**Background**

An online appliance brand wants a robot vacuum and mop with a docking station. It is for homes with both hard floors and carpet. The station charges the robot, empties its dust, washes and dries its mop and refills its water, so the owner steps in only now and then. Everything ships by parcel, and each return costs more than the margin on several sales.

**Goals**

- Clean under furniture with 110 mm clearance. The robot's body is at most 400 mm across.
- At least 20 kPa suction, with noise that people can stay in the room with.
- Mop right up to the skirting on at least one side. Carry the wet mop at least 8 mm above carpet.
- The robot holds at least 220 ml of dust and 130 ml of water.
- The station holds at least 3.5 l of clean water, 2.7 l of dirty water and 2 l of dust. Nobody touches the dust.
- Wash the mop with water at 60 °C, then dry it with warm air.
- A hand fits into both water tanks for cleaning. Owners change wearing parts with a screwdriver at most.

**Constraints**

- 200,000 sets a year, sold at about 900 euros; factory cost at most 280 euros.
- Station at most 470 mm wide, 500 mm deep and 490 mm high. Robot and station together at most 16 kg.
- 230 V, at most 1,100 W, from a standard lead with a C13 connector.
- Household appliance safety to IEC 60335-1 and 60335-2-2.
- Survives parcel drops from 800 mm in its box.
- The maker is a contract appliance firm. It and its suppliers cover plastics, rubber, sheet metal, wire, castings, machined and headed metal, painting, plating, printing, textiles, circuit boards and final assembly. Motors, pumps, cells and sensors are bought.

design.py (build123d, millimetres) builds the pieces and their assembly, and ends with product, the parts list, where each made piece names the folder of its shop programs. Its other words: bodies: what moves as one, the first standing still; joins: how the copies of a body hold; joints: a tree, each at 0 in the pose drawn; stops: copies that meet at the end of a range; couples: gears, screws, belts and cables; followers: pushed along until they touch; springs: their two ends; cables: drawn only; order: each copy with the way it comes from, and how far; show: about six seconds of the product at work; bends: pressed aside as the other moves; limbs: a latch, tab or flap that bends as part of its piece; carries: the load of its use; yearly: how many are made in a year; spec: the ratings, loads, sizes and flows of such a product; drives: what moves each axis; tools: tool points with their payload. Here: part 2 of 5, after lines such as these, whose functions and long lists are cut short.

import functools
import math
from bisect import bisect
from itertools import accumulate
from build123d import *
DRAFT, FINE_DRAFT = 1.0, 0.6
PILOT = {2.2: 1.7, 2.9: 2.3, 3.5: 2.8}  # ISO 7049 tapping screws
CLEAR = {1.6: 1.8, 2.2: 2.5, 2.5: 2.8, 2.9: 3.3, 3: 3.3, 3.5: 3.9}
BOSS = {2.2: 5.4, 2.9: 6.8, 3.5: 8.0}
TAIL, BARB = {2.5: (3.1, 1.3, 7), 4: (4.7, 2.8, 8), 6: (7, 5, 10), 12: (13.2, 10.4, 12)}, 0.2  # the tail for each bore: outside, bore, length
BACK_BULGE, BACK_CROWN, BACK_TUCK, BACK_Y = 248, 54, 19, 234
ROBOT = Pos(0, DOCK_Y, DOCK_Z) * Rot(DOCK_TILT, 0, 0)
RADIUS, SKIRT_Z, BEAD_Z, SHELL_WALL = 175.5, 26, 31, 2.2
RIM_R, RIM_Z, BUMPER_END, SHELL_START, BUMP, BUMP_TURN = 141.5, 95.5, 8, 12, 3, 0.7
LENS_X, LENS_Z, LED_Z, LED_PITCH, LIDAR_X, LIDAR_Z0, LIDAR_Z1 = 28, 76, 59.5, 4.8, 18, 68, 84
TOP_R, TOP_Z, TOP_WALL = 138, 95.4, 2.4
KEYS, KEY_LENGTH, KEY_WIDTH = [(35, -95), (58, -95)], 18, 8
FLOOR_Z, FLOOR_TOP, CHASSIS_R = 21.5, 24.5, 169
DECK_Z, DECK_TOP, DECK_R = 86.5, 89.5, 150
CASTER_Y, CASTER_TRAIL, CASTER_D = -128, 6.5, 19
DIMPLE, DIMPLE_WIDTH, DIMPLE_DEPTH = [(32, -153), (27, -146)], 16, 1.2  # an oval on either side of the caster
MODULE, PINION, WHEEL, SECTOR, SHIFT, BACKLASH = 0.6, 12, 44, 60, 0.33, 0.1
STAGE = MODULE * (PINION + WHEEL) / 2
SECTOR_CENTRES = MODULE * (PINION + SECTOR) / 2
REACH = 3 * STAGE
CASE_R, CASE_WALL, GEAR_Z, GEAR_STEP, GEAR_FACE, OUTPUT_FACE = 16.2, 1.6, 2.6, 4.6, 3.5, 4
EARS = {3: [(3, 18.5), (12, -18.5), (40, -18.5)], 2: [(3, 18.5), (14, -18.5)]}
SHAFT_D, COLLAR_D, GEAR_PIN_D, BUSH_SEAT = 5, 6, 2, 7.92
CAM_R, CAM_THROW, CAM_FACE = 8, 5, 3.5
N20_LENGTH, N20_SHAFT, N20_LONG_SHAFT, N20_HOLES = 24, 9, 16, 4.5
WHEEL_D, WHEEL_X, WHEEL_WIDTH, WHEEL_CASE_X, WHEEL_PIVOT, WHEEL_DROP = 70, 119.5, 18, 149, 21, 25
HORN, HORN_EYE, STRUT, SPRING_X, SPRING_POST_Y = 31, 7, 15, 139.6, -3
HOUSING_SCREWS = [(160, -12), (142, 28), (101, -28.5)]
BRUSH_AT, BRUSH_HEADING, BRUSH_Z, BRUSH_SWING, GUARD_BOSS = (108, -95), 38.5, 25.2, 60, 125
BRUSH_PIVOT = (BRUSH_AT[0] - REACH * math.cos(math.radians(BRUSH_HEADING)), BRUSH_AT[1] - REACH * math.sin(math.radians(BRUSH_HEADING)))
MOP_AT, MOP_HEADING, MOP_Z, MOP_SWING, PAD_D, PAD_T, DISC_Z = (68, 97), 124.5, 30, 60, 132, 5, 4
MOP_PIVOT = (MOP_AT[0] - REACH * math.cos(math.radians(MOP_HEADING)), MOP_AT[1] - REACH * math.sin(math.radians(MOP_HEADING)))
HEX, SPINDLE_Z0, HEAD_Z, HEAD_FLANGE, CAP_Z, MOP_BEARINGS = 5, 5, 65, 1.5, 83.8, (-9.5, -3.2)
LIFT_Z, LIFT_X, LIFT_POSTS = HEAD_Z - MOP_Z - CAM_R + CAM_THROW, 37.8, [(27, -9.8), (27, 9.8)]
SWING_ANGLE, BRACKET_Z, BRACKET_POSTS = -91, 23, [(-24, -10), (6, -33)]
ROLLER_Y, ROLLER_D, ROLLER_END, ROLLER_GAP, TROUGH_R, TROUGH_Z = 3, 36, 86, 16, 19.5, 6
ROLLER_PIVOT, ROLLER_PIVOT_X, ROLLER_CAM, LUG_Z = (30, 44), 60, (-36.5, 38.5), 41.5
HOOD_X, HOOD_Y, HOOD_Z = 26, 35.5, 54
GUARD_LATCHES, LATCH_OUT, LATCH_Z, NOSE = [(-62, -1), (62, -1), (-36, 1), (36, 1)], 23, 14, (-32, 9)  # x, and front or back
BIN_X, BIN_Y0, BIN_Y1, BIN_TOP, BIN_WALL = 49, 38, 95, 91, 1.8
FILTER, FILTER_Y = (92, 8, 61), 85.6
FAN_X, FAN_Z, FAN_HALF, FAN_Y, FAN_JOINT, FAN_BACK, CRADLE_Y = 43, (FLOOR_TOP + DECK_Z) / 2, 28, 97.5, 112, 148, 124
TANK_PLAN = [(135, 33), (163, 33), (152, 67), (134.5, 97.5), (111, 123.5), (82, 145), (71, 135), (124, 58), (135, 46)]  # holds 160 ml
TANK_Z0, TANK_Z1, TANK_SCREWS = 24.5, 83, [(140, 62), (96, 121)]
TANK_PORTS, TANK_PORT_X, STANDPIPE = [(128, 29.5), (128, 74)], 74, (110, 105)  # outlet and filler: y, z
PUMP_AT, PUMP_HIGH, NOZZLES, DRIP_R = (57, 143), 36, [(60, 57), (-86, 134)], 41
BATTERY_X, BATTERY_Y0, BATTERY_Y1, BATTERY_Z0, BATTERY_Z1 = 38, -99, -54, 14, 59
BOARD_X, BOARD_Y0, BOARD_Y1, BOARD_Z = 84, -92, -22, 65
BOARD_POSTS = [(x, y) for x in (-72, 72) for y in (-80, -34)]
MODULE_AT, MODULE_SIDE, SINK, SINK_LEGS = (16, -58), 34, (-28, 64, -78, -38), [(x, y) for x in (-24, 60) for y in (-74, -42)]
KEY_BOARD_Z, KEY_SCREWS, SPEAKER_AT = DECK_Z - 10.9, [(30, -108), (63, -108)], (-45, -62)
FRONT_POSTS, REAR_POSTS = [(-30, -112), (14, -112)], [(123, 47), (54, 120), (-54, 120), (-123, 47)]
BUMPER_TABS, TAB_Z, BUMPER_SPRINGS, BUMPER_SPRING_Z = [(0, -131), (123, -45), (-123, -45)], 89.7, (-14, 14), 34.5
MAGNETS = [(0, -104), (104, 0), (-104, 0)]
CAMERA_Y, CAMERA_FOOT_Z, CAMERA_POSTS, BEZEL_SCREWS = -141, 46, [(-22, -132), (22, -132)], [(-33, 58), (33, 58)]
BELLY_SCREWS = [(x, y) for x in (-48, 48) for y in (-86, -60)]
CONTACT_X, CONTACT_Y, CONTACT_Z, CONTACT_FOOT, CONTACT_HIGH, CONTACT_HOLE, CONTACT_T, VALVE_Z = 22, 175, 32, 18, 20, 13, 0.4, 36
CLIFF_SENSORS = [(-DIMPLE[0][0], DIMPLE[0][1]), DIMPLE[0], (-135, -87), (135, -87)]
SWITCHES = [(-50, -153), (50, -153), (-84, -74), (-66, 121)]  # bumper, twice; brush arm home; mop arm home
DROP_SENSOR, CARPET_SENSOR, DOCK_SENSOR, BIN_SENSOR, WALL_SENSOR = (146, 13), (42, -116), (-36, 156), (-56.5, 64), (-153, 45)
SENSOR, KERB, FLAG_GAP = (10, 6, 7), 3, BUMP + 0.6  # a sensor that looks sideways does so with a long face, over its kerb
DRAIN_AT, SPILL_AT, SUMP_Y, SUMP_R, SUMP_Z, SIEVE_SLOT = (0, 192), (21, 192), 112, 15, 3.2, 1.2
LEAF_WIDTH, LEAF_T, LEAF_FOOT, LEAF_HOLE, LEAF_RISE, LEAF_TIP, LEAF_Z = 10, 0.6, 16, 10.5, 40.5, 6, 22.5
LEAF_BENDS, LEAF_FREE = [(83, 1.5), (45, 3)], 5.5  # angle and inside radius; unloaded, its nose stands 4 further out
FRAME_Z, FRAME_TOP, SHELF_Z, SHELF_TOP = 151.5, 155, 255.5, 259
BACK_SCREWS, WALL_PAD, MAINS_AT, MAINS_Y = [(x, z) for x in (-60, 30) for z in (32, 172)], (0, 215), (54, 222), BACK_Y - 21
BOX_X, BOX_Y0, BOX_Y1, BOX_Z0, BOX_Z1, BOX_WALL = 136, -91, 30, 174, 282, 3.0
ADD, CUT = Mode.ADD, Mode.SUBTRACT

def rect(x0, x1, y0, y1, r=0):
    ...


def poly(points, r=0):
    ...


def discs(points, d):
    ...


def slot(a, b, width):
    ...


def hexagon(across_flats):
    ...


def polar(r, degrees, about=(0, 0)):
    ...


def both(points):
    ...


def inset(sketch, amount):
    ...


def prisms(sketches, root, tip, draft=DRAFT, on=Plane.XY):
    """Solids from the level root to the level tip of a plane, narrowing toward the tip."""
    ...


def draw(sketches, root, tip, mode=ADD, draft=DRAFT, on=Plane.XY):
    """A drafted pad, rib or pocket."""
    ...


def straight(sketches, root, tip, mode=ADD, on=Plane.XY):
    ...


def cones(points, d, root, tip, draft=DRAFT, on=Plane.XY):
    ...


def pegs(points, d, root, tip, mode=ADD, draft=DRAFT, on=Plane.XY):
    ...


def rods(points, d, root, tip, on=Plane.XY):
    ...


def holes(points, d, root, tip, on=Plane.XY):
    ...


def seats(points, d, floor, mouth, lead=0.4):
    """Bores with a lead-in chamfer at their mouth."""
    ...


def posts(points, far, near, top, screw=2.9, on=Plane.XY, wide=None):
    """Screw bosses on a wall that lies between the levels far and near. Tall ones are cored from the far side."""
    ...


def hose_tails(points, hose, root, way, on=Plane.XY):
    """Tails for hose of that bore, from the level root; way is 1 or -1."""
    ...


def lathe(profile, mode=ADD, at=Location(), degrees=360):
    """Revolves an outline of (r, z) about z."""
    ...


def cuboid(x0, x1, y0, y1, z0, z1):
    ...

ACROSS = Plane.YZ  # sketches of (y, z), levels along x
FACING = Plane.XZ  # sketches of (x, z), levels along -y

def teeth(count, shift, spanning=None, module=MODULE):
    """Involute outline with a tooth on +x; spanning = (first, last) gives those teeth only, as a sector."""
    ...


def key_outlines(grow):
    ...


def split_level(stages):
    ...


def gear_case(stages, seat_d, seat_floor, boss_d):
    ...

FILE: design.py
def wheel_case(up):
    """up: the way along y in which the spring's horn stands."""
    with BuildPart() as p:
        top, eye = split_level(3), (-WHEEL_PIVOT, 0)
        gear_case(3, BUSH_SEAT, -2.6, 11.6)
        draw([discs([eye], 8.6), rect(-WHEEL_PIVOT, -CASE_R + 0.8, -1.8, 1.8)], top, 6.4, draft=FINE_DRAFT)
        draw(rect(-WHEEL_PIVOT - 2, -WHEEL_PIVOT + 2, up * 3, up * (STRUT + 1)), top - 0.5, 6.4, draft=FINE_DRAFT)
        strut = rect(-WHEEL_PIVOT, 0, up * (STRUT - 2), up * STRUT) - discs([(0, 0)], 2 * CASE_R - CASE_WALL)  # props the horn on the case's flank
        draw(strut, top - 0.5, 6.4, draft=FINE_DRAFT)
        horn = rect(-WHEEL_PIVOT - 2.8, -WHEEL_PIVOT + 1.88, up * 3.5, up * HORN) + discs([(-WHEEL_PIVOT, up * HORN)], HORN_EYE)
        draw(horn, 12.4, 6.4, draft=FINE_DRAFT)
        holes([(-WHEEL_PIVOT, up * HORN)], 2.4, 6.4, 12.4)  # the spring's hook goes through this eye
        pegs([eye], 7, top, top + 1.8)
        seats([eye], 3.96, top - 3, top + 1.8, 0.3)
        pegs([eye], 4.2, 6.4, top - 3, CUT, FINE_DRAFT)
    return p.part


def make_left_wheel_case():
    return wheel_case(-1)


def make_right_wheel_case():
    return wheel_case(1)


def gear_lid(stages, screw, spacing, pilot):
    """The plate with the motor's seat and the gear pins' bosses."""
    top, out = split_level(stages), (stages * STAGE, 0)
    straight(slot((0, 0), out, 2 * CASE_R) + discs(EARS[stages], 6.2), top, top + CASE_WALL)
    for k in range(1, stages):
        face = GEAR_Z + (stages - k) * GEAR_STEP + GEAR_FACE + 0.2
        pegs([(k * STAGE, 0)], 5, top, face)
        seats([(k * STAGE, 0)], GEAR_PIN_D + 0.05, top + 0.7, face)
    holes(EARS[stages], CLEAR[2.2], top, top + CASE_WALL)
    holes([(0, -spacing / 2), (0, spacing / 2)], CLEAR[screw], top, top + CASE_WALL)
    holes([(0, 0)], pilot, top, top + CASE_WALL)


def bush_seat():
    top = split_level(3)
    pegs([(REACH, 0)], 11.6, top, top - 5)
    seats([(REACH, 0)], BUSH_SEAT, top, top - 5)
    holes([(REACH, 0)], 5.6, top, top + CASE_WALL)


def swing_sector():
    """The collar on which an arm turns, and its teeth."""
    top = split_level(3)
    first = round((SWING_ANGLE - BRUSH_SWING) * SECTOR / 360) - 2
    straight(teeth(SECTOR, -SHIFT, (first, round(SWING_ANGLE * SECTOR / 360) + 2)) - discs([(0, 0)], 27), top, top + 4)
    lathe([(12.5, top + CASE_WALL), (15.6, top + CASE_WALL), (15.55, top + 4), (14.25, top + 4), (14.15, BRACKET_Z + 2.5), (12.6, BRACKET_Z + 2.5)])


def make_gear_lid():
    with BuildPart() as p:
        gear_lid(3, 3, 17, 6.6)  # the face of a 370 motor
        bush_seat()
    return p.part


def make_arm_lid():
    with BuildPart() as p:
        gear_lid(3, 3, 17, 6.6)
        bush_seat()
        swing_sector()
    return p.part


def n20_cradle(face, axis_z, floor, on=Plane.XY):
    """Saddles for an N20 gear motor that lies along x with its face at x = face. Its gear head sits between a lip and a round saddle."""
    draw([rect(x - 0.9, x + 0.9, -8, 8) for x in (face - 17, face - 10, face - 2.5)], floor, axis_z + 1, draft=FINE_DRAFT, on=on)
    draw(rect(face - 2, face + 1.3, -5, 5), floor, axis_z - 2.6, draft=FINE_DRAFT, on=on)
    can = (discs([(0, axis_z)], 12.14) + rect(-6.07, 6.07, axis_z, axis_z + 5)) & rect(-7, 7, axis_z - 5, axis_z + 5)
    beds = [*prisms(can, face - 20, face - 9, 0, ACROSS), cuboid(face - 9.05, face + 0.03, -6.07, 6.07, axis_z - 5, axis_z + 5)]
    add([bed.moved(on.location) for bed in beds], mode=CUT)


def mop_lid():
    top = split_level(3) + CASE_WALL
    gear_lid(3, 3, 17, 6.6)
    pegs([(REACH, 0)], 9.4, top - CASE_WALL, top - 6)
    seats([(REACH, 0)], 6.1, top - 6, top)
    n20_cradle(LIFT_X, LIFT_Z, top)
    posts(LIFT_POSTS, top - CASE_WALL, top, LIFT_Z + 5, 2.2, wide=5.6)
    draw(rect(LIFT_X + 1.1, LIFT_X + 4, -CAM_R - 7.2, -CAM_R), top, LIFT_Z + CAM_THROW + 1.5, draft=FINE_DRAFT)  # stops the cam just past each dead centre


def make_left_mop_lid():
    with BuildPart() as p:
        mop_lid()
    return p.part


def make_right_mop_lid():
    with BuildPart() as p:
        mop_lid()
        swing_sector()
    return p.part


def trough_screws():
    return [(2 * STAGE + ROLLER_D / 2 - TROUGH_Z - 3, s * (TROUGH_R + 4)) for s in (-1, 1)]


def make_roller_lid():
    with BuildPart() as p:
        top, out = split_level(2), (2 * STAGE, 0)
        flange = discs([out], 2 * TROUGH_R + 3.6) + rect(out[0], out[0] + 12, -TROUGH_R - 7, TROUGH_R + 7, 2)
        straight(flange & rect(0, out[0] + ROLLER_D / 2 - TROUGH_Z, -40, 40), top, top + CASE_WALL)
        gear_lid(2, 2.5, 14, 6.1)
        pegs([out], 14.6, top, top + 6.2)
        seats([out], 11.08, top + 5, top)  # 685 bearing, bonded in
        holes([out], 8.6, top + 5, top + 6.2)
        holes(trough_screws(), CLEAR[2.2], top, top + CASE_WALL)
    return p.part


def shaft_profile(low, collar_top, high):
    """(r, z) of an output shaft whose collar stands on the gear."""
    r, c, z = SHAFT_D / 2, COLLAR_D / 2, GEAR_Z + OUTPUT_FACE
    return [(0, low), (r - 0.3, low), (r, low + 0.3), (r, z), (c, z), (c, collar_top), (r, collar_top), (r, high - 0.3), (r - 0.3, high), (0, high)]


WHEEL_AXLE, ROLLER_SHAFT, BRUSH_SHAFT = (-2.4, 11.2, 35), (-2.4, 11.8, 29.5), (-9.2, 11.2, 16.2)
DRIVE_HEX, BRUSH_HEX, ROLLER_HEX = 4, -4.7, 25.5  # across flats, and where each shaft's hexagon begins


def make_wheel_axle():
    with BuildPart() as p:
        lathe(shaft_profile(*WHEEL_AXLE))
    return p.part


def make_roller_shaft():
    with BuildPart() as p:
        lathe(shaft_profile(*ROLLER_SHAFT))
        straight(discs([(0, 0)], 8) - hexagon(DRIVE_HEX), ROLLER_HEX, ROLLER_SHAFT[2], CUT)
    return p.part


def make_brush_shaft():
    with BuildPart() as p:
        lathe(shaft_profile(*BRUSH_SHAFT))
        straight(discs([(0, 0)], 8) - hexagon(DRIVE_HEX), BRUSH_SHAFT[0], BRUSH_HEX, CUT)
        holes([(0, 0)], 2.5, BRUSH_SHAFT[0], BRUSH_SHAFT[0] + 6.5)  # M2.5
        holes([(0, 0)], 2.05, BRUSH_SHAFT[0], BRUSH_SHAFT[0] + 8)
    return p.part


def make_mop_spindle():
    with BuildPart() as p:
        straight(hexagon(HEX), SPINDLE_Z0, HEAD_Z + 5)
    return p.part


def make_spindle_head():
    with BuildPart() as p:
        lathe([(0, 0), (11.5, 0), (11.45, HEAD_FLANGE), (4.7, HEAD_FLANGE), (4.6, 6), (4, 6.6), (0, 6.6)])
        straight(hexagon(HEX - 0.08), 0, 5, CUT)
    return p.part


def make_lift_cap():
    with BuildPart() as p:
        low, high, x = LIFT_Z + 5, CAP_Z - MOP_Z, LIFT_X - 0.4
        outer, wire, _ = MOP_SPRING
        straight(rect(19, x, -8, 8, 1) + slot(*LIFT_POSTS, 6.4), low, low + 2)
        straight(poly([(x - 2.2, low), (x, low), (x + 0.3, high + 1.8), (x - 1.9, high + 1.8)]), -6.7, 6.7, on=FACING)
        straight(discs([(REACH, 0)], outer + 1.8) + rect(x, REACH, -6.7, 6.7), high, high + 1.8)
        add(prisms(poly([(22, low + 1.9), (x - 1, low + 1.9), (x - 1, high)]), -2, 2, 0, FACING)[0] & prisms(rect(20, 40, -1, 1), low, high)[0])
        rods([(REACH, 0)], outer - 2 * wire + 0.08, high, high - 1.5)  # grips the spring's end coil
        holes(LIFT_POSTS, CLEAR[2.2], low, low + 2)
    return p.part


def make_motor_strap():
    with BuildPart() as p:
        straight(rect(19, LIFT_X, -8, 8, 1) + slot(*LIFT_POSTS, 6.4), 0, 2)
        holes(LIFT_POSTS, CLEAR[2.2], 0, 2)
    return p.part


def make_arm_bracket():
    with BuildPart() as p:
        motor = polar(SECTOR_CENTRES, SWING_ANGLE)
        arms = [slot((0, 0), q, 9) for q in BRACKET_POSTS]
        straight(discs([(0, 0)], 35) + arms + discs([motor], 16), BRACKET_Z, BRACKET_Z + 2.5)
        rods([(0, 0)], 31.4, BRACKET_Z, split_level(3) + 4.2)
        seats([(0, 0)], 28.7, BRACKET_Z + 2.5, split_level(3) + 4.2)
        holes(BRACKET_POSTS, CLEAR[2.9], BRACKET_Z, BRACKET_Z + 2.5)
        holes([motor], 4.1, BRACKET_Z, BRACKET_Z + 2.5)  # the face of an N20 gear motor
        for d, deep in ((CLEAR[1.6], 2.5), (3.4, 0.4)):
            holes([polar(s * N20_HOLES, SWING_ANGLE + 90, motor) for s in (-1, 1)], d, BRACKET_Z, BRACKET_Z + deep)
    return p.part


# ---------------------------------------------------------------- wheels, rollers and mops


def make_wheel_rim():
    with BuildPart() as p:
        w, r = WHEEL_WIDTH, WHEEL_D / 2 - 5
        bore = [(0, w - 3.5), (SHAFT_D / 2 - 0.03, w - 3.5), (SHAFT_D / 2 - 0.03, w - 11), (2.9, w - 11.4), (3.05, -1.5)]
        lathe([(5, -1.5), (5.2, w - 4), (r - 1.9, w - 4), (r - 1.7, 0), (r - 0.2, 0), (r, w), (r - 2, w), (r - 2.2, w - 2), (0, w - 2), *bore])
        draw([Rot(0, 0, 60 * k + 15) * rect(4.6, r - 1.2, -0.8, 0.8) for k in range(6)], w - 4, 3, draft=FINE_DRAFT)
    return p.part


def make_tyre():
    with BuildPart() as p:
        w, r = WHEEL_WIDTH, WHEEL_D / 2
        lathe([(r - 5.85, 0), (r, 0), (r, w), (r - 5.65, w)])  # stretched 2% over the rim
        for root, phase in ((0, 0), (w, 7.5)):
            straight([Rot(0, 0, 15 * k + phase) * rect(r - 2, r + 1, -1.5, 1.5) for k in range(24)], root, w / 2 + math.copysign(0.8, root - 1), CUT)
    return p.part


HOUSING_PLAN = [(90, -67.5), (112, -67.5), (112, -78), (148, -78), (156, -58), (156, 21), (107.5, 21), (107.5, -33), (90, -33)]
HOUSING_TOWER, HOUSING_ROOF, TOWER_ROOF = (107.4, 133.4, -39.5, 39.5), 59, 74


def make_left_wheel_housing():
    with BuildPart() as p:
        axle_z, pivot_y, wall = WHEEL_D / 2, -REACH - WHEEL_PIVOT, 1.8
        x0, x1, y0, y1 = HOUSING_TOWER
        draw(poly(HOUSING_PLAN), FLOOR_TOP, HOUSING_ROOF, draft=FINE_DRAFT)
        draw(rect(x0, x1, y0, y1, 3), FLOOR_TOP, TOWER_ROOF, draft=FINE_DRAFT)
        straight([slot(q, (q[0] + dx, q[1] + dy), 7.4) for q, (dx, dy) in zip(HOUSING_SCREWS, ((-5, 0), (0, -7), (0, -5)))], FLOOR_TOP, FLOOR_TOP + 2)
        pegs(HOUSING_SCREWS, BOSS[2.9], FLOOR_TOP + 2, FLOOR_TOP + 9)
        draw(inset(poly(HOUSING_PLAN), wall), FLOOR_TOP, HOUSING_ROOF - wall, CUT, FINE_DRAFT)
        draw(rect(x0 + wall, x1 - wall, y0 + wall, y1 - wall, 1.2), FLOOR_TOP, TOWER_ROOF - wall, CUT, FINE_DRAFT)
        holes(HOUSING_SCREWS, PILOT[2.9], FLOOR_TOP, FLOOR_TOP + 9)
        draw(rect(135, 146, -5, -2.8), HOUSING_ROOF - 1, axle_z + CASE_R)  # the upper stop
        draw([rect(x, x + 2.4, pivot_y - 1.9, pivot_y + 1.9) for x in (116.3, 128, 142.9)], HOUSING_ROOF - 1, axle_z + 2.2, draft=FINE_DRAFT)  # hold the pin down
        rise = HOUSING_ROOF - wall - axle_z
        stop = pivot_y + rise * math.tan(math.radians(WHEEL_DROP)) + 1.85 / math.cos(math.radians(WHEEL_DROP))
        straight(rect(SPRING_X - 3.5, SPRING_X + 3.2, pivot_y - 4, stop + wall * math.tan(math.radians(WHEEL_DROP))), HOUSING_ROOF - wall, HOUSING_ROOF, CUT)
        y, z = SPRING_POST_Y, axle_z + HORN  # the spring's other hook lies under this post's nose, which the mould forms through the roof
        post = poly([(y - 7, HOUSING_ROOF), (y + 5.4, HOUSING_ROOF), (y + 5.5, z + 1), (y + 8, z + 1), (y + 7.9, z + 3), (y + 6, z + 4.5), (y + 0.2, z + 4.5), (y, z - 4.8)])
        add(prisms(post, 130, 150, 0, ACROSS)[0] & prisms(rect(SPRING_X - 2.1, SPRING_X + 2.1, y - 9, y + 10), HOUSING_ROOF, z + 5, FINE_DRAFT)[0])
        draw(rect(x1 - 1, SPRING_X, y + 1.5, y + 3.3), HOUSING_ROOF, z - 2)
        straight(rect(SPRING_X - 2.2, SPRING_X + 2.2, y + 5.4, y + 8.2), HOUSING_ROOF - wall, HOUSING_ROOF, CUT)
        straight(rect(93, 99, -52, -36.5, 1), HOUSING_ROOF - wall, HOUSING_ROOF, CUT)  # passes the motor's six-way plug
        sensor_pocket([DROP_SENSOR], HOUSING_ROOF, HOUSING_ROOF - wall)
        straight(sensor_windows([DROP_SENSOR]), HOUSING_ROOF - wall, HOUSING_ROOF, CUT)
    return p.part


def make_right_wheel_housing():
    return mirror(make_left_wheel_housing(), Plane.YZ)


def trough_section(r, foot):
    axis_z = ROLLER_D / 2
    with BuildSketch() as s:
        with BuildLine():
            ThreePointArc((ROLLER_Y - r, axis_z + 0.5), (ROLLER_Y, axis_z + r), (ROLLER_Y + r, axis_z + 0.5))
            Polyline((ROLLER_Y + r, axis_z + 0.5), (ROLLER_Y + r + 0.25, foot), (ROLLER_Y - r - 0.25, foot), (ROLLER_Y - r, axis_z + 0.5))
        make_face()
    return s.sketch


def trough_pins():
    return [(ROLLER_Y + y, TROUGH_Z + 3) for _, y in trough_screws()]


def make_roller_housing(bored=True):
    with BuildPart() as p:
        pivot_y, pivot_z = ROLLER_PIVOT
        straight(trough_section(TROUGH_R + 1.8, TROUGH_Z), -ROLLER_END, ROLLER_END, on=ACROSS)
        hood = lambda d: poly([(ROLLER_Y - 8 + d, 30), (ROLLER_Y + 6 + d / 2, HOOD_Z - d), (HOOD_Y + d, HOOD_Z - d), (HOOD_Y + d, 31 - d), (ROLLER_Y + TROUGH_R + 2 + d, TROUGH_Z - d), (ROLLER_Y + 5, TROUGH_Z - d)])
        lean = lambda x: prisms(rect(-x, x, -30, 60), 0, 60)[0]
        add(prisms(hood(0), -40, 40, 0, ACROSS)[0] & lean(HOOD_X + 1))
        for s in (-1, 1):
            straight([discs([q], 6) + rect(q[0] - 3, q[0] + 3, TROUGH_Z, q[1]) + rect(ROLLER_Y, q[0], TROUGH_Z, q[1] + 1) for q in trough_pins()], s * (ROLLER_END - 8), s * ROLLER_END, on=ACROSS)
            lug = poly([(ROLLER_Y + 2, 37), (pivot_y - 2, pivot_z + 4.6), (pivot_y + 4.4, pivot_z + 4.6), (pivot_y + 4.6, pivot_z - 4), (ROLLER_Y + TROUGH_R + 1, 15)])
            add(prisms(lug, s * (ROLLER_PIVOT_X - 9), s * (ROLLER_PIVOT_X + 9), 0, ACROSS)[0] & prisms(rect(s * (ROLLER_PIVOT_X - 2.1), s * (ROLLER_PIVOT_X + 2.1), -30, 60), 14, 52, FINE_DRAFT)[0])
        draw([rect(x - 5, x + 5, ROLLER_Y + s * TROUGH_R, ROLLER_Y + s * (LATCH_OUT - 0.1)) for x, s in GUARD_LATCHES], TROUGH_Z, LATCH_Z, draft=FINE_DRAFT)  # the guard latches over these
        straight(rect(-6, 6, ROLLER_CAM[0] - 7, ROLLER_Y - TROUGH_R - 4), LUG_Z, LUG_Z + 2.4)  # the lift cam bears under this lug
        arm = poly([(ROLLER_CAM[0] - 6.5, LUG_Z + 1), (ROLLER_CAM[0] + 13, LUG_Z + 1), (ROLLER_Y - TROUGH_R - 1, 17), (ROLLER_Y + 4, 17), (ROLLER_Y + 4, LUG_Z + 7), (ROLLER_CAM[0], LUG_Z + 7)])
        add(prisms(arm, -3, 3, 0, ACROSS)[0] & prisms(rect(-1.5, 1.5, -60, 20), 15, 55, FINE_DRAFT)[0])
        straight(trough_section(TROUGH_R, TROUGH_Z - 1), -ROLLER_END - 1, ROLLER_END + 1, CUT, ACROSS)
        add(prisms(hood(1.8), -40, 40, 0, ACROSS)[0] & lean(HOOD_X - 0.8), mode=CUT)
        if bored:
            for s in (-1, 1):
                holes(trough_pins(), PILOT[2.2], s * (ROLLER_END - 8), s * ROLLER_END, ACROSS)
                holes([ROLLER_PIVOT], 3.96, s * (ROLLER_PIVOT_X - 4), s * (ROLLER_PIVOT_X + 4), ACROSS)
    return p.part


def make_roller_guard():
    with BuildPart() as p:
        back = ROLLER_Y + TROUGH_R + 2
        front, low, (tip_y, tip_z) = ROLLER_Y - LATCH_OUT - 1.5, TROUGH_Z - 2, NOSE
        sole = poly([(back, low), (back, TROUGH_Z), (front - 2.3, TROUGH_Z), (tip_y, tip_z + 1.5), (tip_y, tip_z), (front - 2, low)])  # on its 30 degree nose the housing rides up a sill
        add(prisms(sole, -ROLLER_END, ROLLER_END, 0, ACROSS)[0] & prisms(rect(-ROLLER_END + 0.3, ROLLER_END - 0.3, -50, 50), low, 20)[0])
        latch = [(0, TROUGH_Z), (1.4, TROUGH_Z), (1.25, LATCH_Z + 4.5), (0.3, LATCH_Z + 4.5), (0.2, LATCH_Z + 2.6), (-0.8, LATCH_Z + 0.5), (-0.8, LATCH_Z + 0.05), (-0.11, LATCH_Z + 0.05)]
        for x, s in GUARD_LATCHES:  # a fingertip springs them back; the mould forms each barb through the sole
            at = lambda out: ROLLER_Y + s * (LATCH_OUT + out)
            straight(rect(x - 7.5, x + 7.5, at(-3), at(1.4)), low, TROUGH_Z)
            add(prisms(poly([(at(out), z) for out, z in latch]), x - 5, x + 5, 0, ACROSS)[0] & prisms(rect(x - 4, x + 4, -50, 50), TROUGH_Z, 20, FINE_DRAFT)[0])
            straight(rect(x - 4.1, x + 4.1, at(-1.2), at(0)), low, TROUGH_Z, CUT)
        straight(rect(-80, 80, ROLLER_Y + 15, ROLLER_Y + 16.5), TROUGH_Z - 2, 1.9)  # scraper lip
        straight(rect(-ROLLER_END + 3, ROLLER_END - 3, ROLLER_Y - 14.5, ROLLER_Y + 14.5, 2), TROUGH_Z - 2, TROUGH_Z, CUT)
        straight(poly([(back - 2.2, TROUGH_Z), (back - 0.1, TROUGH_Z), (HOOD_Y, 31.3), (HOOD_Y, 33), (HOOD_Y - 1.3, 33)]), -HOOD_X + 1.7, HOOD_X - 1.7, on=ACROSS)  # the duct's floor
    return p.part


ROLLER_LENGTH, HAIR_SEAL, PAD_HOLE = ROLLER_END - ROLLER_GAP / 2, (19, 12.8, 2), 13
ROLLER_SOCKET = ROLLER_SHAFT[2] - split_level(2) - CASE_WALL


def make_roller_core():
    with BuildPart() as p:  # it plugs onto its shaft, and a magnet behind the socket holds it there
        r, end, key = SHAFT_D / 2 + 0.06, ROLLER_SOCKET, ROLLER_SOCKET - ROLLER_SHAFT[2] + ROLLER_HEX + 0.2
        hub = [(4.7, 8), (4.55, end + 3), (3.05, end + 3), (3.05, end), (0, end), (0, key), (r, key), (r, 6), (r + 0.4, 5.6)]
        lathe([(9.6, 0.8), (11, 0.8), (10.9, 7), (9.5, 7), (8.8, ROLLER_LENGTH), (7.5, ROLLER_LENGTH), (6.8, 8), *hub, (9.5, 5.6)])
        straight(hexagon(DRIVE_HEX + 0.2), key, end, CUT)
    return p.part


def roller_mandrel():
    return Solid.make_cone(9.28, 8.6, ROLLER_LENGTH - 7, Plane.XY.offset(7))


def make_left_roller():
    with BuildPart() as p:
        levels = [7 + (ROLLER_LENGTH - 7) * k / 4 for k in range(5)]
        lathe([(8, levels[0]), (11.2, levels[0]), (10.4, levels[-1]), (8, levels[-1])])
        tip = lambda k: ROLLER_D / 2 + 0.5 - 0.1 * k  # the fins wipe the floor all along
        fin = lambda k, turn: Wire.make_polygon([Vector(*v, levels[k]).rotate(Axis.Z, turn + 15 * k) for v in ((9.8, -1.1), (tip(k), -0.6), (tip(k), 0.6), (9.8, 1.1))])
        add([Solid.make_loft([fin(k, 72 * n) for k in range(5)]) for n in range(5)])
        add(roller_mandrel(), mode=CUT)
    return p.part


def make_right_roller():
    return mirror(make_left_roller(), Plane.XZ)


def make_hair_seal():
    with BuildPart() as p:
        straight(discs([(0, 0)], HAIR_SEAL[0]) - discs([(0, 0)], HAIR_SEAL[1]), 0, HAIR_SEAL[2])
    return p.part


def make_mop_disc():
    with BuildPart() as p:
        r, z, low, high = PAD_D / 2 - 3, DISC_Z, SPINDLE_Z0 - 3.4, SPINDLE_Z0 + 4.8
        lathe([(3.05, low), (5.6, low), (5.6, z), (r, z), (r - 0.1, z + 3), (r - 1.6, z + 3), (r - 1.7, z + 1.8), (5.6, z + 1.8), (5.5, high), (0, high), (0, SPINDLE_Z0), (3.05, SPINDLE_Z0)])
        straight([Rot(0, 0, 60 * k + 30) * rect(5, r - 1, -0.6, 0.6) for k in range(6)], z + 1, z + 3)
        holes([polar(DRIP_R, 30 * k + 15) for k in range(12)], 16, z, z + 2)  # water drips through onto the pad
        holes([polar(r - 4, 60 * k) for k in range(6)], 4, z, z + 2)
        straight(hexagon(HEX + 0.2), SPINDLE_Z0, high, CUT)
    return p.part


def make_mop_pad():
    with BuildPart() as p:
        straight(discs([(0, 0)], PAD_D) - discs([(0, 0)], PAD_HOLE), 0, PAD_T)
    return p.part


def coil(outer, wire, length):
    with BuildPart() as p:
        straight(discs([(0, 0)], outer) - discs([(0, 0)], outer - 2 * wire), 0, length)
    return p.part


SHIM = (10, 16, 0.3)
WHEEL_SPRING, MOP_SPRING, BUMPER_SPRING = (9, 0.9, REACH + WHEEL_PIVOT + SPRING_POST_Y - HORN_EYE / 2), (13.5, 0.8, CAP_Z - HEAD_Z - HEAD_FLANGE - SHIM[2]), (7, 0.5, 18)


def make_wheel_spring():
    return coil(*WHEEL_SPRING)


def make_mop_spring():
    return coil(*MOP_SPRING)


def make_bumper_spring():
    return coil(*BUMPER_SPRING)


# ---------------------------------------------------------------- the robot's chassis, air and water


def case_frame(kind, side):
    """Where a brush's or a mop's gear case lies; side 1 is the robot's left."""
    (x, y), heading, z = (BRUSH_PIVOT, BRUSH_HEADING, BRUSH_Z) if kind == "brush" else (MOP_PIVOT, MOP_HEADING, MOP_Z)
    return Pos(side * x, y, z) * Rot(0, 0, heading if side > 0 else 180 - heading)


def spots(frame, points):
    return [tuple((frame * Pos(*q)).position)[:2] for q in points]


def sensor_windows(points):
    return [rect(x - 4, x + 4, y - 2, y + 2) for x, y in points]


def sensor_pocket(points, floor, under, on=Plane.XY):
    """Two kerbs and two hooks for a sensor of 10 x 6 x 7. The mould forms the barbs through slots in the wall under them."""
    straight([rect(x - 4, x + 4, y + s * 3.1, y + s * 4.3) for x, y in points for s in (-1, 1)], floor, floor + KERB, on=on)
    hook = [(5.2, 0), (6.45, 0), (6.15, 9), (5.4, 9), (4.6, 7.4), (4.6, 7.1), (5.1, 7.1)]
    for x, y in points:
        for s in (-1, 1):
            side = prisms(poly([(x + s * u, floor + v) for u, v in hook]), -y - 3, -y + 3, 0, FACING)[0]
            add((side & prisms(rect(x - 8, x + 8, y - 1.9, y + 1.9), floor, floor + 9, FINE_DRAFT)[0]).moved(on.location))
    straight([rect(x + s * 3.6, x + s * 5.2, y - 2, y + 2) for x, y in points for s in (-1, 1)], under, floor, CUT, on)


def saddles(spans, y, axis_z, d):
    """Forks on the floor for a pin that lies along x."""
    draw([rect(a, b, y - 4.3, y + 4.3) for a, b in spans], FLOOR_TOP, axis_z + 2, draft=FINE_DRAFT)
    seat = discs([(y, axis_z)], d) + poly([(y - d / 2, axis_z), (y + d / 2, axis_z), (y + d / 2 + 0.1, axis_z + 3), (y - d / 2 - 0.1, axis_z + 3)])
    add([prisms(seat, a - 0.1, b + 0.1, 0, ACROSS)[0] for a, b in spans], mode=CUT)


SIDEWAYS, SIDE_SENSORS = Rot(0, 0, 90), [(y, -x) for x, y in (BIN_SENSOR, WALL_SENSOR)]  # these two look along x
ROLLER_LIFT = Pos(LIFT_X + N20_SHAFT - CAM_FACE / 2, ROLLER_CAM[0], 0) * Rot(0, 0, 180)
WHEEL_WELL = [(92, -65.5), (130.8, -65.5), (130.8, -69.5), (149.6, -69.5), (154, -57), (154, 19), (131.4, 19), (131.4, 37.5), (109.4, 37.5), (109.4, -35), (92, -35)]
CHASSIS_RIBS = [(s * BATTERY_X + s * 2, s * 88.5, y - 0.9, y + 0.9) for s in (-1, 1) for y in (-67, -53)] + [(x - 0.9, x + 0.9, BATTERY_Y1 + 2, -27) for x in (-36, -20, 36)]
CHASSIS_RIBS += [(x - 0.9, x + 0.9, -144, BATTERY_Y0 - 2) for x in (-11, 28.5)] + [(-20, -88.5, -42.9, -41.1), (36, 88.5, -42.9, -41.1), (-11, 28.5, -119.9, -118.1)]

def make_chassis():
    with BuildPart() as p:
        lathe([(0, FLOOR_Z), (CHASSIS_R - 4, FLOOR_Z), (CHASSIS_R, FLOOR_TOP - 0.5), (CHASSIS_R - 0.08, 29), (CHASSIS_R - 1.6, 29), (CHASSIS_R - 1.7, FLOOR_TOP), (0, FLOOR_TOP)])
        draw([rect(s * 140, s * 175, -81, -54) for s in (1, -1)], 30, FLOOR_TOP, CUT)
        brushes, mops = ([case_frame(kind, s) for s in (1, -1)] for kind in ("brush", "mop"))
        # openings for wheels, rollers, battery, brushes and mops
        wells = [poly([(s * x, y) for x, y in WHEEL_WELL]) for s in (1, -1)]
        wells += [rect(-105, 105, ROLLER_Y - 28, ROLLER_Y + 22.6, 2) + rect(-HOOD_X - 2, HOOD_X + 2, 0, HOOD_Y + 1, 2) + [rect(a, b, 0, ROLLER_Y + 28, 2) for a, b in ((-92, -75), (-45, 45), (75, 92))] + [rect(s * ROLLER_PIVOT_X - 2.25, s * ROLLER_PIVOT_X + 2.25, 0, ROLLER_Y + 26) for s in (-1, 1)] + [rect(s * 54, s * 93, ROLLER_Y - 32.5, 0, 2) for s in (-1, 1)]]
        wells += [discs(both([BRUSH_AT]), 33), discs([MOP_AT], 22), rect(-BATTERY_X - 1, BATTERY_X + 1, BATTERY_Y0 - 1, BATTERY_Y1 + 1, 1)]
        path = [spots(mops[1] * Rot(0, 0, MOP_SWING * k / 2), [(REACH, 0)])[0] for k in range(3)]
        with BuildSketch(mode=Mode.PRIVATE) as sweep_of_mop:
            SlotArc(Edge.make_three_point_arc(*path), 22)
        wells += [sweep_of_mop.sketch, discs([STANDPIPE], 9.4)]
        straight(wells, FLOOR_Z - 1, FLOOR_TOP + 0.01, CUT)
        bay = poly([(-90, -85), (-120, -82.5), (-126, -94), (-165, -108), (-165, -175), (-76, -175), (-77, -142), (-80, -128), (-91, -112)])
        draw(bay, FLOOR_Z - 1, 31, CUT)
        # battery bay, open below
        draw(rect(-BATTERY_X - 3, BATTERY_X + 3, BATTERY_Y0 - 3, BATTERY_Y1 + 3, 3), FLOOR_TOP, BATTERY_Z1 + 2.2, draft=FINE_DRAFT)
        draw(rect(-BATTERY_X - 1, BATTERY_X + 1, BATTERY_Y0 - 1, BATTERY_Y1 + 1, 1), FLOOR_TOP - 0.01, BATTERY_Z1 + 0.2, CUT, FINE_DRAFT)
        draw(rect(-31.5, -16.5, BATTERY_Y0 - 4, BATTERY_Y0 + 7.4, 1), BATTERY_Z1 + 3, BATTERY_Z1 - 12, CUT)  # passes the pack's plug
        draw([rect(*rib) for rib in CHASSIS_RIBS], FLOOR_TOP, FLOOR_TOP + 6)
        # pivots and feet of the gear cases
        for (left, right), z in ((brushes, BRUSH_Z), (mops, MOP_Z)):
            pivots = spots(left, [(0, 0)]) + spots(right, [(0, 0)])
            pegs(pivots[:1], 13, FLOOR_TOP, z)
            pegs(pivots[1:], 13, FLOOR_TOP, z - 0.1)
            seats(pivots, 8.2, FLOOR_Z, z, 0.5)
            feet = spots(left, EARS[3][::2])
            pegs(feet, 8, FLOOR_TOP, z)
            holes(feet, CLEAR[2.2], FLOOR_Z, z)
            if z > FLOOR_TOP + 2:
                pegs(feet, 5, FLOOR_Z, z - 3.2, CUT)
            posts(spots(right, BRACKET_POSTS), FLOOR_Z, FLOOR_TOP, z + BRACKET_Z)
        pegs([(0, CASTER_Y)], 12.4, FLOOR_TOP, 34)
        pegs([(0, CASTER_Y)], 8.1, FLOOR_Z, 34, CUT, FINE_DRAFT)
        saddles([(s * a, s * b)[::s] for s in (1, -1) for a, b in ((116, 119), (127.6, 130.6))], -REACH - WHEEL_PIVOT, WHEEL_D / 2, 4.2)
        holes(both(HOUSING_SCREWS) + TANK_SCREWS, CLEAR[2.9], FLOOR_Z, FLOOR_TOP + 3)
        saddles([(s * ROLLER_PIVOT_X + d - 1.5, s * ROLLER_PIVOT_X + d + 1.5) for s in (1, -1) for d in (-3.8, 3.8)], ROLLER_PIVOT[0], ROLLER_PIVOT[1], 4.2)
        lift = Plane(ROLLER_LIFT)
        n20_cradle(LIFT_X, ROLLER_CAM[1], FLOOR_TOP, lift)
        posts(LIFT_POSTS, FLOOR_Z, FLOOR_TOP, ROLLER_CAM[1] + 5, 2.2, lift, 5.6)
        draw(rect(-1.7, 1.7, BATTERY_Y1 + 2, ROLLER_CAM[0] - CAM_R), FLOOR_TOP, ROLLER_CAM[1] + CAM_THROW + 1.5, draft=FINE_DRAFT)  # stops the cam just past each dead centre
        draw(rect(-CAM_FACE / 2 - 2.4, -CAM_FACE / 2 - 0.3, ROLLER_CAM[0] - 4, ROLLER_CAM[0] + 4), FLOOR_TOP, ROLLER_CAM[1], draft=FINE_DRAFT)  # keeps the cam on its shaft
        # posts for board, camera, contacts, bottom cover and deck
        posts(BOARD_POSTS, FLOOR_Z, FLOOR_TOP, BOARD_Z)
        posts(CAMERA_POSTS, FLOOR_Z, FLOOR_TOP, CAMERA_FOOT_Z)
        posts(FRONT_POSTS + REAR_POSTS, FLOOR_Z, FLOOR_TOP, DECK_Z, 2.2, wide=7.6)
        posts(BELLY_SCREWS, FLOOR_Z, FLOOR_TOP, FLOOR_TOP + 7)
        posts([(s * CONTACT_X, CONTACT_Y - CONTACT_HOLE) for s in (-1, 1)], FLOOR_Z, FLOOR_TOP, CONTACT_Z, 2.2)
        # seats for springs, sensors, bin, fan, pump and valve
        seat_y = -171 + BUMPER_SPRING[2]
        draw([rect(x - 5.5, x + 5.5, seat_y, seat_y + 2.2) for x in BUMPER_SPRINGS], FLOOR_TOP, BUMPER_SPRING_Z + 5, draft=FINE_DRAFT)
        draw([rect(x + d - 0.8, x + d + 0.8, seat_y - 9, seat_y + 1) for x in BUMPER_SPRINGS for d in (-4.5, 4.5)], FLOOR_TOP, BUMPER_SPRING_Z + 3, draft=FINE_DRAFT)
        draw([rect(x - 0.9, x + 0.9, seat_y - 9, seat_y + 0.9) for x in BUMPER_SPRINGS], FLOOR_TOP, BUMPER_SPRING_Z - 3.6, draft=FINE_DRAFT)
        draw(rect(-5, 5, -RADIUS + SHELL_WALL + 0.5 + BUMP, 1.4 - CHASSIS_R), FLOOR_TOP - 0.5, 28.6)  # takes a knock on the bumper's skirt
        sights = [(x, math.copysign(CHASSIS_R - 10, y)) for x, y in (*SWITCHES[:2], DOCK_SENSOR)]  # the rim is lowered before the bump switches and the dock receiver
        draw([rect(x - 6, x + 6, y - 10, y + 10) for x, y in sights], 30, FLOOR_TOP + KERB - 0.5, CUT)
        sensor_pocket(CLIFF_SENSORS + SWITCHES + [DOCK_SENSOR], FLOOR_TOP, FLOOR_Z)
        sensor_pocket(SIDE_SENSORS, FLOOR_TOP, FLOOR_Z, Plane(SIDEWAYS))
        for at in (CARPET_SENSOR, PUMP_AT):
            lathe([(9.4, FLOOR_TOP), (11.1, FLOOR_TOP), (11, FLOOR_TOP + 10), (9.9, FLOOR_TOP + 10), (9.5, FLOOR_TOP + 9.5)], at=Pos(*at))
        holes([CARPET_SENSOR], 13.6, FLOOR_Z, FLOOR_TOP)
        straight(sensor_windows(CLIFF_SENSORS), FLOOR_Z, FLOOR_TOP, CUT)
        draw([slot(*((s * x, y) for x, y in DIMPLE), DIMPLE_WIDTH) for s in (-1, 1)], FLOOR_Z, FLOOR_Z + DIMPLE_DEPTH, CUT, 45)
        guides = [rect(s * (BIN_X - 0.3), s * (BIN_X + 1.5), 48, 62) for s in (-1, 1)] + [rect(s * 32, s * 42, y, y + 1.6) for s in (-1, 1) for y in (BIN_Y0 - 1.3, BIN_Y1 - 0.3)]
        guides += [rect(-30, 30, y, y + 1.6) for y in (CRADLE_Y - 1.7, CRADLE_Y + 12.1)] + [rect(s * (FAN_X + 3.6), s * (FAN_X + 5.2), CRADLE_Y + 3, CRADLE_Y + 12) for s in (-1, 1)]
        straight(guides, FLOOR_TOP, FLOOR_TOP + 3)
        draw(rect(-175, -158, WALL_SENSOR[1] - 4, WALL_SENSOR[1] + 4) - discs([(0, 0)], 2 * CHASSIS_R - 4), 30, FLOOR_TOP + 0.5, CUT)
        add(hose_tails(NOZZLES, 2.5, FLOOR_TOP, 1))
        holes(NOZZLES, TAIL[2.5][1], FLOOR_Z, FLOOR_TOP + TAIL[2.5][2])
        draw(rect(-8, 8, 158, 161), FLOOR_TOP, VALVE_Z + 3.2, draft=FINE_DRAFT)
        straight(discs([(0, VALVE_Z)], 8) + rect(-3.6, 3.6, VALVE_Z, VALVE_Z + 5), -157, -162, CUT, FACING)
    return p.part


def make_deck():
    with BuildPart() as p:
        rods([(0, 0)], 2 * DECK_R, DECK_Z, DECK_TOP)
        for start, span in ((-80, 48), (-8, 16), (34, 20), (78, 24), (126, 20), (172, 16), (212, 48)):  # the rim that carries the top
            lathe([(133.6, DECK_TOP), (135.8, DECK_TOP), (135.7, TOP_Z), (133.7, TOP_Z)], at=Rot(0, 0, start), degrees=span)
        straight(bin_outline(-1.5) + discs(both([(BIN_X + 3, 66)]), 24), DECK_Z, DECK_TOP, CUT)  # with room for two fingers
        straight(key_outlines(0.5), DECK_Z, DECK_TOP, CUT)
        holes([polar(r, 360 * k / n, SPEAKER_AT) for r, n in ((4.5, 6), (9, 12)) for k in range(n)], 2.6, DECK_Z, DECK_TOP)
        lathe([(14.1, DECK_Z), (15.7, DECK_Z), (15.65, DECK_Z - 3), (14.15, DECK_Z - 3)], at=Pos(*SPEAKER_AT))
        rods(MAGNETS, 9, DECK_TOP, TOP_Z - 3)
        seats(MAGNETS, 6.1, TOP_Z - 6, TOP_Z - 3, 0.3)
        rods(REAR_POSTS, 9, DECK_TOP, TAB_Z)
        holes(FRONT_POSTS + REAR_POSTS, CLEAR[2.2], DECK_Z, TAB_Z)
        posts(BUMPER_TABS, DECK_TOP, DECK_Z, DECK_Z - 4, 2.2)
        posts(KEY_SCREWS, DECK_TOP, DECK_Z, DECK_Z - 2.5, 2.2)
        draw([rect(s * (ROLLER_PIVOT_X + 2.4), s * (ROLLER_PIVOT_X + 5.6), ROLLER_PIVOT[0] - 2, ROLLER_PIVOT[0] + 2) for s in (-1, 1)], DECK_Z, ROLLER_PIVOT[1] + 2.2, draft=FINE_DRAFT)  # hold the roller housing's pins down
    return p.part


def make_rubber_sleeve():
    with BuildPart() as p:  # grips a body of 16 in its socket, and keeps its noise from the chassis
        lathe([(7.8, 0), (9.55, 0), (9.7, 9.5), (7.95, 9.5)])
    return p.part


def make_guide_bush():
    with BuildPart() as p:
        lathe([(1.25, DECK_TOP), (2.5, DECK_TOP), (2.5, TAB_Z + 2.2), (6, TAB_Z + 2.2), (6, TAB_Z + 3.4), (1.25, TAB_Z + 3.4)])
    return p.part


def make_key_strip():
    with BuildPart() as p:
        low = DECK_Z - 4
        straight(slot(*KEY_SCREWS, 6), low, low + 1.5)
        straight([rect(x - 2, x + 2, KEY_SCREWS[0][1], y) for x, y in KEYS], low, low + 1.1)  # spring arms
        draw(key_outlines(0.1), low, TOP_Z + TOP_WALL + 0.7)
        draw([half for x, y in KEYS for half in (rect(x - 6.6, x - 0.9, y - 2.4, y + 2.4), rect(x + 0.9, x + 6.6, y - 2.4, y + 2.4))], low, TOP_Z + TOP_WALL - 1, CUT)  # the rib between stands 0.3 over its switch, which clicks after 0.25
        pegs(KEY_SCREWS, 5.6, low, KEY_BOARD_Z + 1.6)
        holes(KEY_SCREWS, CLEAR[2.2], KEY_BOARD_Z, low + 1.5)
    return p.part


def bent_strip(width, foot, high, thick, radius):
    """An angle of sheet: its foot lies on z = 0 toward -y, its upright rises at y = 0."""
    with BuildSketch(ACROSS) as s:
        Polygon((-foot, 0), (0, 0), (0, high), (-thick, high), (-thick, thick), (-foot, thick), align=None)
        fillet(s.vertices().sort_by_distance((0, 0, 0))[0], radius + thick)
        fillet(s.vertices().sort_by_distance((-thick, thick, 0))[0], radius)
    extrude(s.sketch, width / 2, both=True)


CARRIER_X, CARRIER_WALL, CARRIER_FINS = 38.6, 3.5, [(8, 19), (14, 19), (36.8, 10)]
CONTACT = (10, CONTACT_FOOT, CONTACT_HIGH, CONTACT_T, 1)
CAMERA_HOLES, BOOT = [(-LENS_X, LENS_Z), (0, LENS_Z), (LENS_X, LENS_Z), (0, LED_Z)], CARRIER_WALL + 0.5  # each lead leaves by a boot that lines its hole


def make_camera_carrier(drilled=True):
    with BuildPart() as p:  # zinc keeps the cameras' base rigid, cools lidar and light, and keeps weight on the caster
        face, back, top = -CAMERA_Y, -CAMERA_Y - CARRIER_WALL, DECK_Z - 0.6
        draw(rect(-CARRIER_X, CARRIER_X, CAMERA_FOOT_Z - 1, top, 2), face, back, on=FACING)
        draw(rect(-CARRIER_X + 0.5, CARRIER_X - 0.5, CAMERA_FOOT_Z - 0.1, CAMERA_FOOT_Z + 3.3, 1), face, back - 11, draft=FINE_DRAFT, on=FACING)
        for x, deep in CARRIER_FINS:
            draw([rect(s * x - 1.5, s * x + 1.5, CAMERA_FOOT_Z + 1, top - 1, 1) for s in (-1, 1)], back, back - deep, on=FACING)
        pegs(BEZEL_SCREWS, CLEAR[2.2], face, back, CUT, -DRAFT, FACING)
        pegs(CAMERA_HOLES, 7, face, back, CUT, -DRAFT, FACING)
        if drilled:
            holes(CAMERA_POSTS, CLEAR[2.9], CAMERA_FOOT_Z - 1, CAMERA_FOOT_Z + 4)
    return p.part


def make_contact():
    with BuildPart() as p:
        bent_strip(*CONTACT)
        holes([(0, -CONTACT_HOLE)], CLEAR[2.2], 0, 1)
    return p.part


def bin_windows():
    """Inlet, filter window and the flap's window, each with the way that its slide leaves."""
    return [(prisms(rect(-HOOD_X + 2, HOOD_X - 2, 33, HOOD_Z - 2, 3), 0, -BIN_Y0 - 4, 0, FACING)[0], "-Y"), (prisms(rect(-37, 37, 34, 78, 3), -BIN_Y1 + 2.6, -140, 0, FACING)[0], "+Y"), (prisms(rect(62, 76, 32, 46, 2), BIN_X - 4, 90, 0, ACROSS)[0], "+X")]


def make_bin(windows=True):
    with BuildPart() as p:
        draw(rect(-BIN_X, BIN_X, BIN_Y0, BIN_Y1, 5), BIN_TOP, FLOOR_TOP, draft=FINE_DRAFT)
        draw(rect(-BIN_X + BIN_WALL, BIN_X - BIN_WALL, BIN_Y0 + BIN_WALL, BIN_Y1 - BIN_WALL, 3.2), BIN_TOP, FLOOR_TOP + BIN_WALL, CUT, FINE_DRAFT)
        draw([rect(s * 40, s * (BIN_X - 1.2), FILTER_Y - 6.4, FILTER_Y - FILTER[1] / 2) for s in (-1, 1)], FLOOR_TOP + 1, 70, draft=FINE_DRAFT)  # the filter's guides
        if windows:
            add([solid for solid, _ in bin_windows()], mode=CUT)
    return p.part


def bin_outline(inward):
    return rect(-BIN_X + inward, BIN_X - inward, BIN_Y0 + inward, BIN_Y1 - inward, max(5 - inward, 0.5))


def make_bin_lid():
    with BuildPart() as p:
        straight(bin_outline(0), BIN_TOP, BIN_TOP + 1.8)
        straight(bin_outline(BIN_WALL + 1.6) - bin_outline(BIN_WALL + 3), BIN_TOP, BIN_TOP - 3)
        draw(rect(-30, 30, FILTER_Y - 5.4, FILTER_Y - 3.3), BIN_TOP, BIN_TOP - 7)  # holds the filter's top on its gasket
        draw(rect(-25, 25, 65.3, 67.7, 1), BIN_TOP + 1.8, TOP_Z - 0.2)  # grip; the clear top holds it down
    return p.part


def make_bin_seal():
    with BuildPart() as p:
        straight(bin_outline(BIN_WALL - 0.15) - bin_outline(BIN_WALL + 1.75), BIN_TOP - 0.2, BIN_TOP - 2.6)
    return p.part


BIN_FLAP, FLAP_T = (-9, 9, -9.5, 14), 3  # stiff enough to stay shut in cleaning; the station's suction opens it


def make_bin_flap():
    with BuildPart() as p:
        straight(rect(*BIN_FLAP, 2), 0, FLAP_T)
    return p.part


def gasket_outline(half_x, half_y, band):
    return rect(-half_x, half_x, -half_y, half_y, 4) - rect(-half_x + band, half_x - band, -half_y + band, half_y - band, 1)


def gasket(half_x, half_y, band, thick):
    with BuildPart() as p:
        straight(gasket_outline(half_x, half_y, band), 0, thick)
    return p.part


INLET_GASKET, FAN_GASKET, DRAWER_GASKET = (HOOD_X + 2, 13.5, 4, 4), (FAN_X - 0.5, FAN_HALF - 0.5, 5.5, 4), (BOX_X + 4, (BOX_Z1 - BOX_Z0) / 2 + 4, 4, 4)
DOCK_GASKET, BAG_GASKET, MOTOR_GASKET = (ROLLER_END + 0.5, TROUGH_R + 2, 4, 4), (36, 24, 3), (46, 34, 3)
CURB, SQUEEZE = 1.1, 0.9  # the ridge under the dock gasket; how far the foam rings are pressed


def make_inlet_gasket():
    return gasket(*INLET_GASKET)


def make_fan_gasket():
    return gasket(*FAN_GASKET)


def make_drawer_gasket():
    return gasket(*DRAWER_GASKET)


def make_dock_gasket():
    return gasket(*DOCK_GASKET)


def washer(outer, inner, thick):
    with BuildPart() as p:
        straight(discs([(0, 0)], outer) - discs([(0, 0)], inner), 0, thick)
    return p.part


def make_bag_gasket():
    return washer(*BAG_GASKET)


def make_motor_gasket():
    return washer(*MOTOR_GASKET)


def fan_outline(inward=0):
    return rect(-FAN_X + inward, FAN_X - inward, -FAN_HALF + inward, FAN_HALF - inward, 6 - inward)


def make_fan_shroud():
    with BuildPart() as p:  # z runs back from the filter
        deep = FAN_JOINT - FAN_Y
        draw(fan_outline(), deep, -1)
        draw(fan_outline(2.8), -1, deep - 2, CUT)
        add(cuboid(-60, 60, -40, 40, -5, 0).rotate(Axis.X, -FINE_DRAFT), mode=CUT)  # leans as the bin's back does
        lathe([(0, deep - 1.9), (0, 2), (11.4, 2), (13, 6), (17, 9.6), (23.6, deep - 1.9)])
        lathe([(0, 1), (10.2, 1), (9.6, 4), (11.4, 7.5), (15.8, 11.5), (22.2, deep - 0.3), (22.25, deep), (0, deep)], CUT)
        vanes = [Rot(0, 0, side + a) * slot((24.2, 0), polar(33, -12), 1.4) for side in (0, 180) for a in (-26, -4, 18, 40)]  # the diffuser
        draw(vanes, deep, deep + 5)
    return p.part


def make_fan_silencer():
    with BuildPart() as p:
        deep = FAN_BACK - FAN_JOINT
        draw(fan_outline(), 0, deep)
        draw(fan_outline(2), 0, deep - 2, CUT)
        draw([rect(s * 25, s * 26.8, -12, FAN_HALF - 1.6) for s in (-1, 1)], deep - 1, 6, draft=FINE_DRAFT)  # baffles
        straight([rect(s * 28.5, s * 39.2, y - 2.5, y + 2.5) for s in (-1, 1) for y in range(-17, 18, 7)], deep - 2, deep, CUT)
        holes([(-8, 0), (8, 0)], CLEAR[3], deep - 2, deep)
        draw([Rot(0, 0, 45 + 90 * k) * rect(13.4, 21, -0.9, 0.9) for k in range(4)], deep - 1, 7, draft=FINE_DRAFT)  # hold the motor close behind its impeller
        holes([(0, 0)], 28.04, 0, deep - 2)
        straight(rect(-4.7, 4.7, -8.5, 8.5, 1), deep - 2, deep, CUT)  # passes the motor's plug
    return p.part


def make_fan_cradle():
    with BuildPart() as p:
        straight(rect(-FAN_X - 3.5, FAN_X + 3.5, FLOOR_TOP - FAN_Z, DECK_Z - FAN_Z, 7), 0, 12)
        draw(fan_outline(0.25), 0, 12, CUT)
    return p.part


def make_impeller():
    with BuildPart() as p:  # it comes on its motor, balanced with the rotor; z runs forward from its back plate; the rim runs at 184 m/s, for 25 kPa
        lathe([(0, 0), (22, 0), (21.9, 1.6), (7, 1.6), (3.4, 3.4), (3, 8), (0, 8)])
        with BuildSketch(mode=Mode.PRIVATE) as blade:
            with BuildLine():
                ThreePointArc(polar(8.6, 0), polar(15, -25), polar(21.4, -41))
                ThreePointArc(polar(21.4, -34), polar(15, -16), polar(8.9, 14))
                Line(polar(21.4, -41), polar(21.4, -34))
                Line(polar(8.9, 14), polar(8.6, 0))
            make_face()
        draw([Rot(0, 0, 40 * k) * blade.sketch for k in range(9)], 1, 11, draft=2)
        lathe([(8, 11.2), (10.5, 11.2), (15, 7.6), (22.5, 3.8), (22.5, 12), (8, 12)], CUT)
        holes([(0, 0)], 3, 0, 8)
    return p.part


def tank_tails():
    """Each tail with its root, which reaches into the slanting wall. The hose is stretched by a fifth on it, and bears no pressure."""
    roots = cones(TANK_PORTS, TAIL[2.5][0] + 1.5, TANK_PORT_X + 4.4, TANK_PORT_X, DRAFT, ACROSS)
    return [root + tail for root, tail in zip(roots, hose_tails(TANK_PORTS, 2.5, TANK_PORT_X, -1, ACROSS))]


def tank_bores():
    return cones(TANK_PORTS, TAIL[2.5][1], TANK_PORT_X + 6.5, 40, 0, ACROSS)


def make_robot_tank(bored=True):
    with BuildPart() as p:
        plan = poly(TANK_PLAN, 4)
        draw(plan, TANK_Z1, TANK_Z0, draft=FINE_DRAFT)
        if bored:
            add(tank_tails())
        draw(inset(plan, 1.6), TANK_Z1, TANK_Z0 + 1.6, CUT, FINE_DRAFT)
        pegs(TANK_SCREWS, 7, TANK_Z0 + 1, TANK_Z0 + 9.5)
        holes(TANK_SCREWS, PILOT[2.9], TANK_Z0, TANK_Z0 + 8)
        pegs([STANDPIPE], 8.9, TANK_Z0 + 1, TANK_Z1 - 2.5, draft=FINE_DRAFT)  # vents the tank, and spills an overfill through the floor onto the left pad
        pegs([STANDPIPE], 8.9, TANK_Z0, FLOOR_Z, draft=FINE_DRAFT)
        pegs([STANDPIPE], 6, FLOOR_Z, TANK_Z1, CUT, FINE_DRAFT)
        if bored:
            add(tank_bores(), mode=CUT)
    return p.part


def make_robot_tank_lid():
    with BuildPart() as p:
        plan = poly(TANK_PLAN, 4)
        straight(plan, TANK_Z1, TANK_Z1 + 1.6)
        straight(inset(plan, 1.7) - inset(plan, 3), TANK_Z1, TANK_Z1 - 2)
    return p.part


def row(y, **places):
    return {name.replace("_", " "): (x, y) for name, x in places.items()}


ROBOT_PLUGS = {
    **row(BOARD_Y1 - 4.2, right_roller=-76, right_mop=-65, mop_arm=-57, right_mop_cam=-49, rear_sensors=-36, contacts=-22, roller_lift=14, pump=23, left_mop_cam=50, left_mop=59, left_roller=76),
    **row(BOARD_Y1 - 6.2, fan=-4),
    **row((BOARD_Y0 + BOARD_Y1) / 2, right_wheel=-80, left_wheel=80),
    **row(BOARD_Y0 + 4.4, right_brush=-79, brush_arm=-71, front_sensors=-57, speaker=-15, right_camera=-4, left_camera=9, lidar=21.5, light=31.6, keys=58.6, left_brush=79),
    **row(BOARD_Y0 + 5.6, battery=-40),
}


def make_main_board():
    with BuildPart() as p:
        straight(rect(-BOARD_X, BOARD_X, BOARD_Y0, BOARD_Y1), 0, 1.6)
        holes(BOARD_POSTS, 3.2, 0, 1.6)
        holes(SINK_LEGS, 2.7, 0, 1.6)
    return p.part


def make_heat_sink(tapped=True):
    with BuildPart() as p:
        x0, x1, y0, y1 = SINK
        draw(rect(*SINK, 3), 3.5, 6.5, draft=2)
        draw([rect(x - 1.2, x + 1.2, y0 + 0.6, y1 - 0.6, 1) for x in range(x0 + 10, x1 - 9, 6)], 6.5, 16.5, draft=2)
        pegs(SINK_LEGS, 6.2, 3.5, 0, draft=2)
        pegs(SINK_LEGS, 6.2, 6.5, 9, draft=2)
        if tapped:
            holes(SINK_LEGS, 2.5, 0, 9)  # M2.5
    return p.part


KEY_BOARD, KEY_PLUG = (24, 69, -113, -88), (46.5, -102.5)


def make_key_board():
    with BuildPart() as p:
        straight(rect(*KEY_BOARD), 0, 1.6)
        holes(KEY_SCREWS, 2.7, 0, 1.6)
    return p.part


# ---------------------------------------------------------------- inside the station

LEAF_NOSE = LEAF_RISE * math.cos(math.radians(LEAF_BENDS[0][0])) - 0.2
STATION_CONTACT = Pos(0, (ROBOT * Pos(0, CONTACT_Y, CONTACT_Z + 12)).position.Y + LEAF_NOSE - 0.2, LEAF_Z) * Rot(0, 0, 180)
BASE_LUGS, FRAME_LUGS = ([q for q in BACK_SCREWS if (q[1] > FRAME_Z) == high] for high in (False, True))


def screw_lugs(points, floor):
    """Uprights that the back shell is screwed to."""
    for x, z in points:
        draw(rect(x - 4, x + 4, BACK_Y - 19, BACK_Y - 7.94), floor, z + 4, draft=FINE_DRAFT)
        draw(rect(x - 1.6, x + 1.6, BACK_Y - 16.4, BACK_Y - 10.6), floor - 4, z - 3.6, CUT, FINE_DRAFT)


def lug_slides(points):
    return [cones([q], PILOT[3.5], -(BACK_Y - 19.5), -300, 0, FACING)[0] for q in points]


def sump_outline(grow):
    return slot((0, SUMP_Y), DRAIN_AT, 2 * (SUMP_R + grow)) + slot(DRAIN_AT, SPILL_AT, 2 * (SUMP_R + grow))
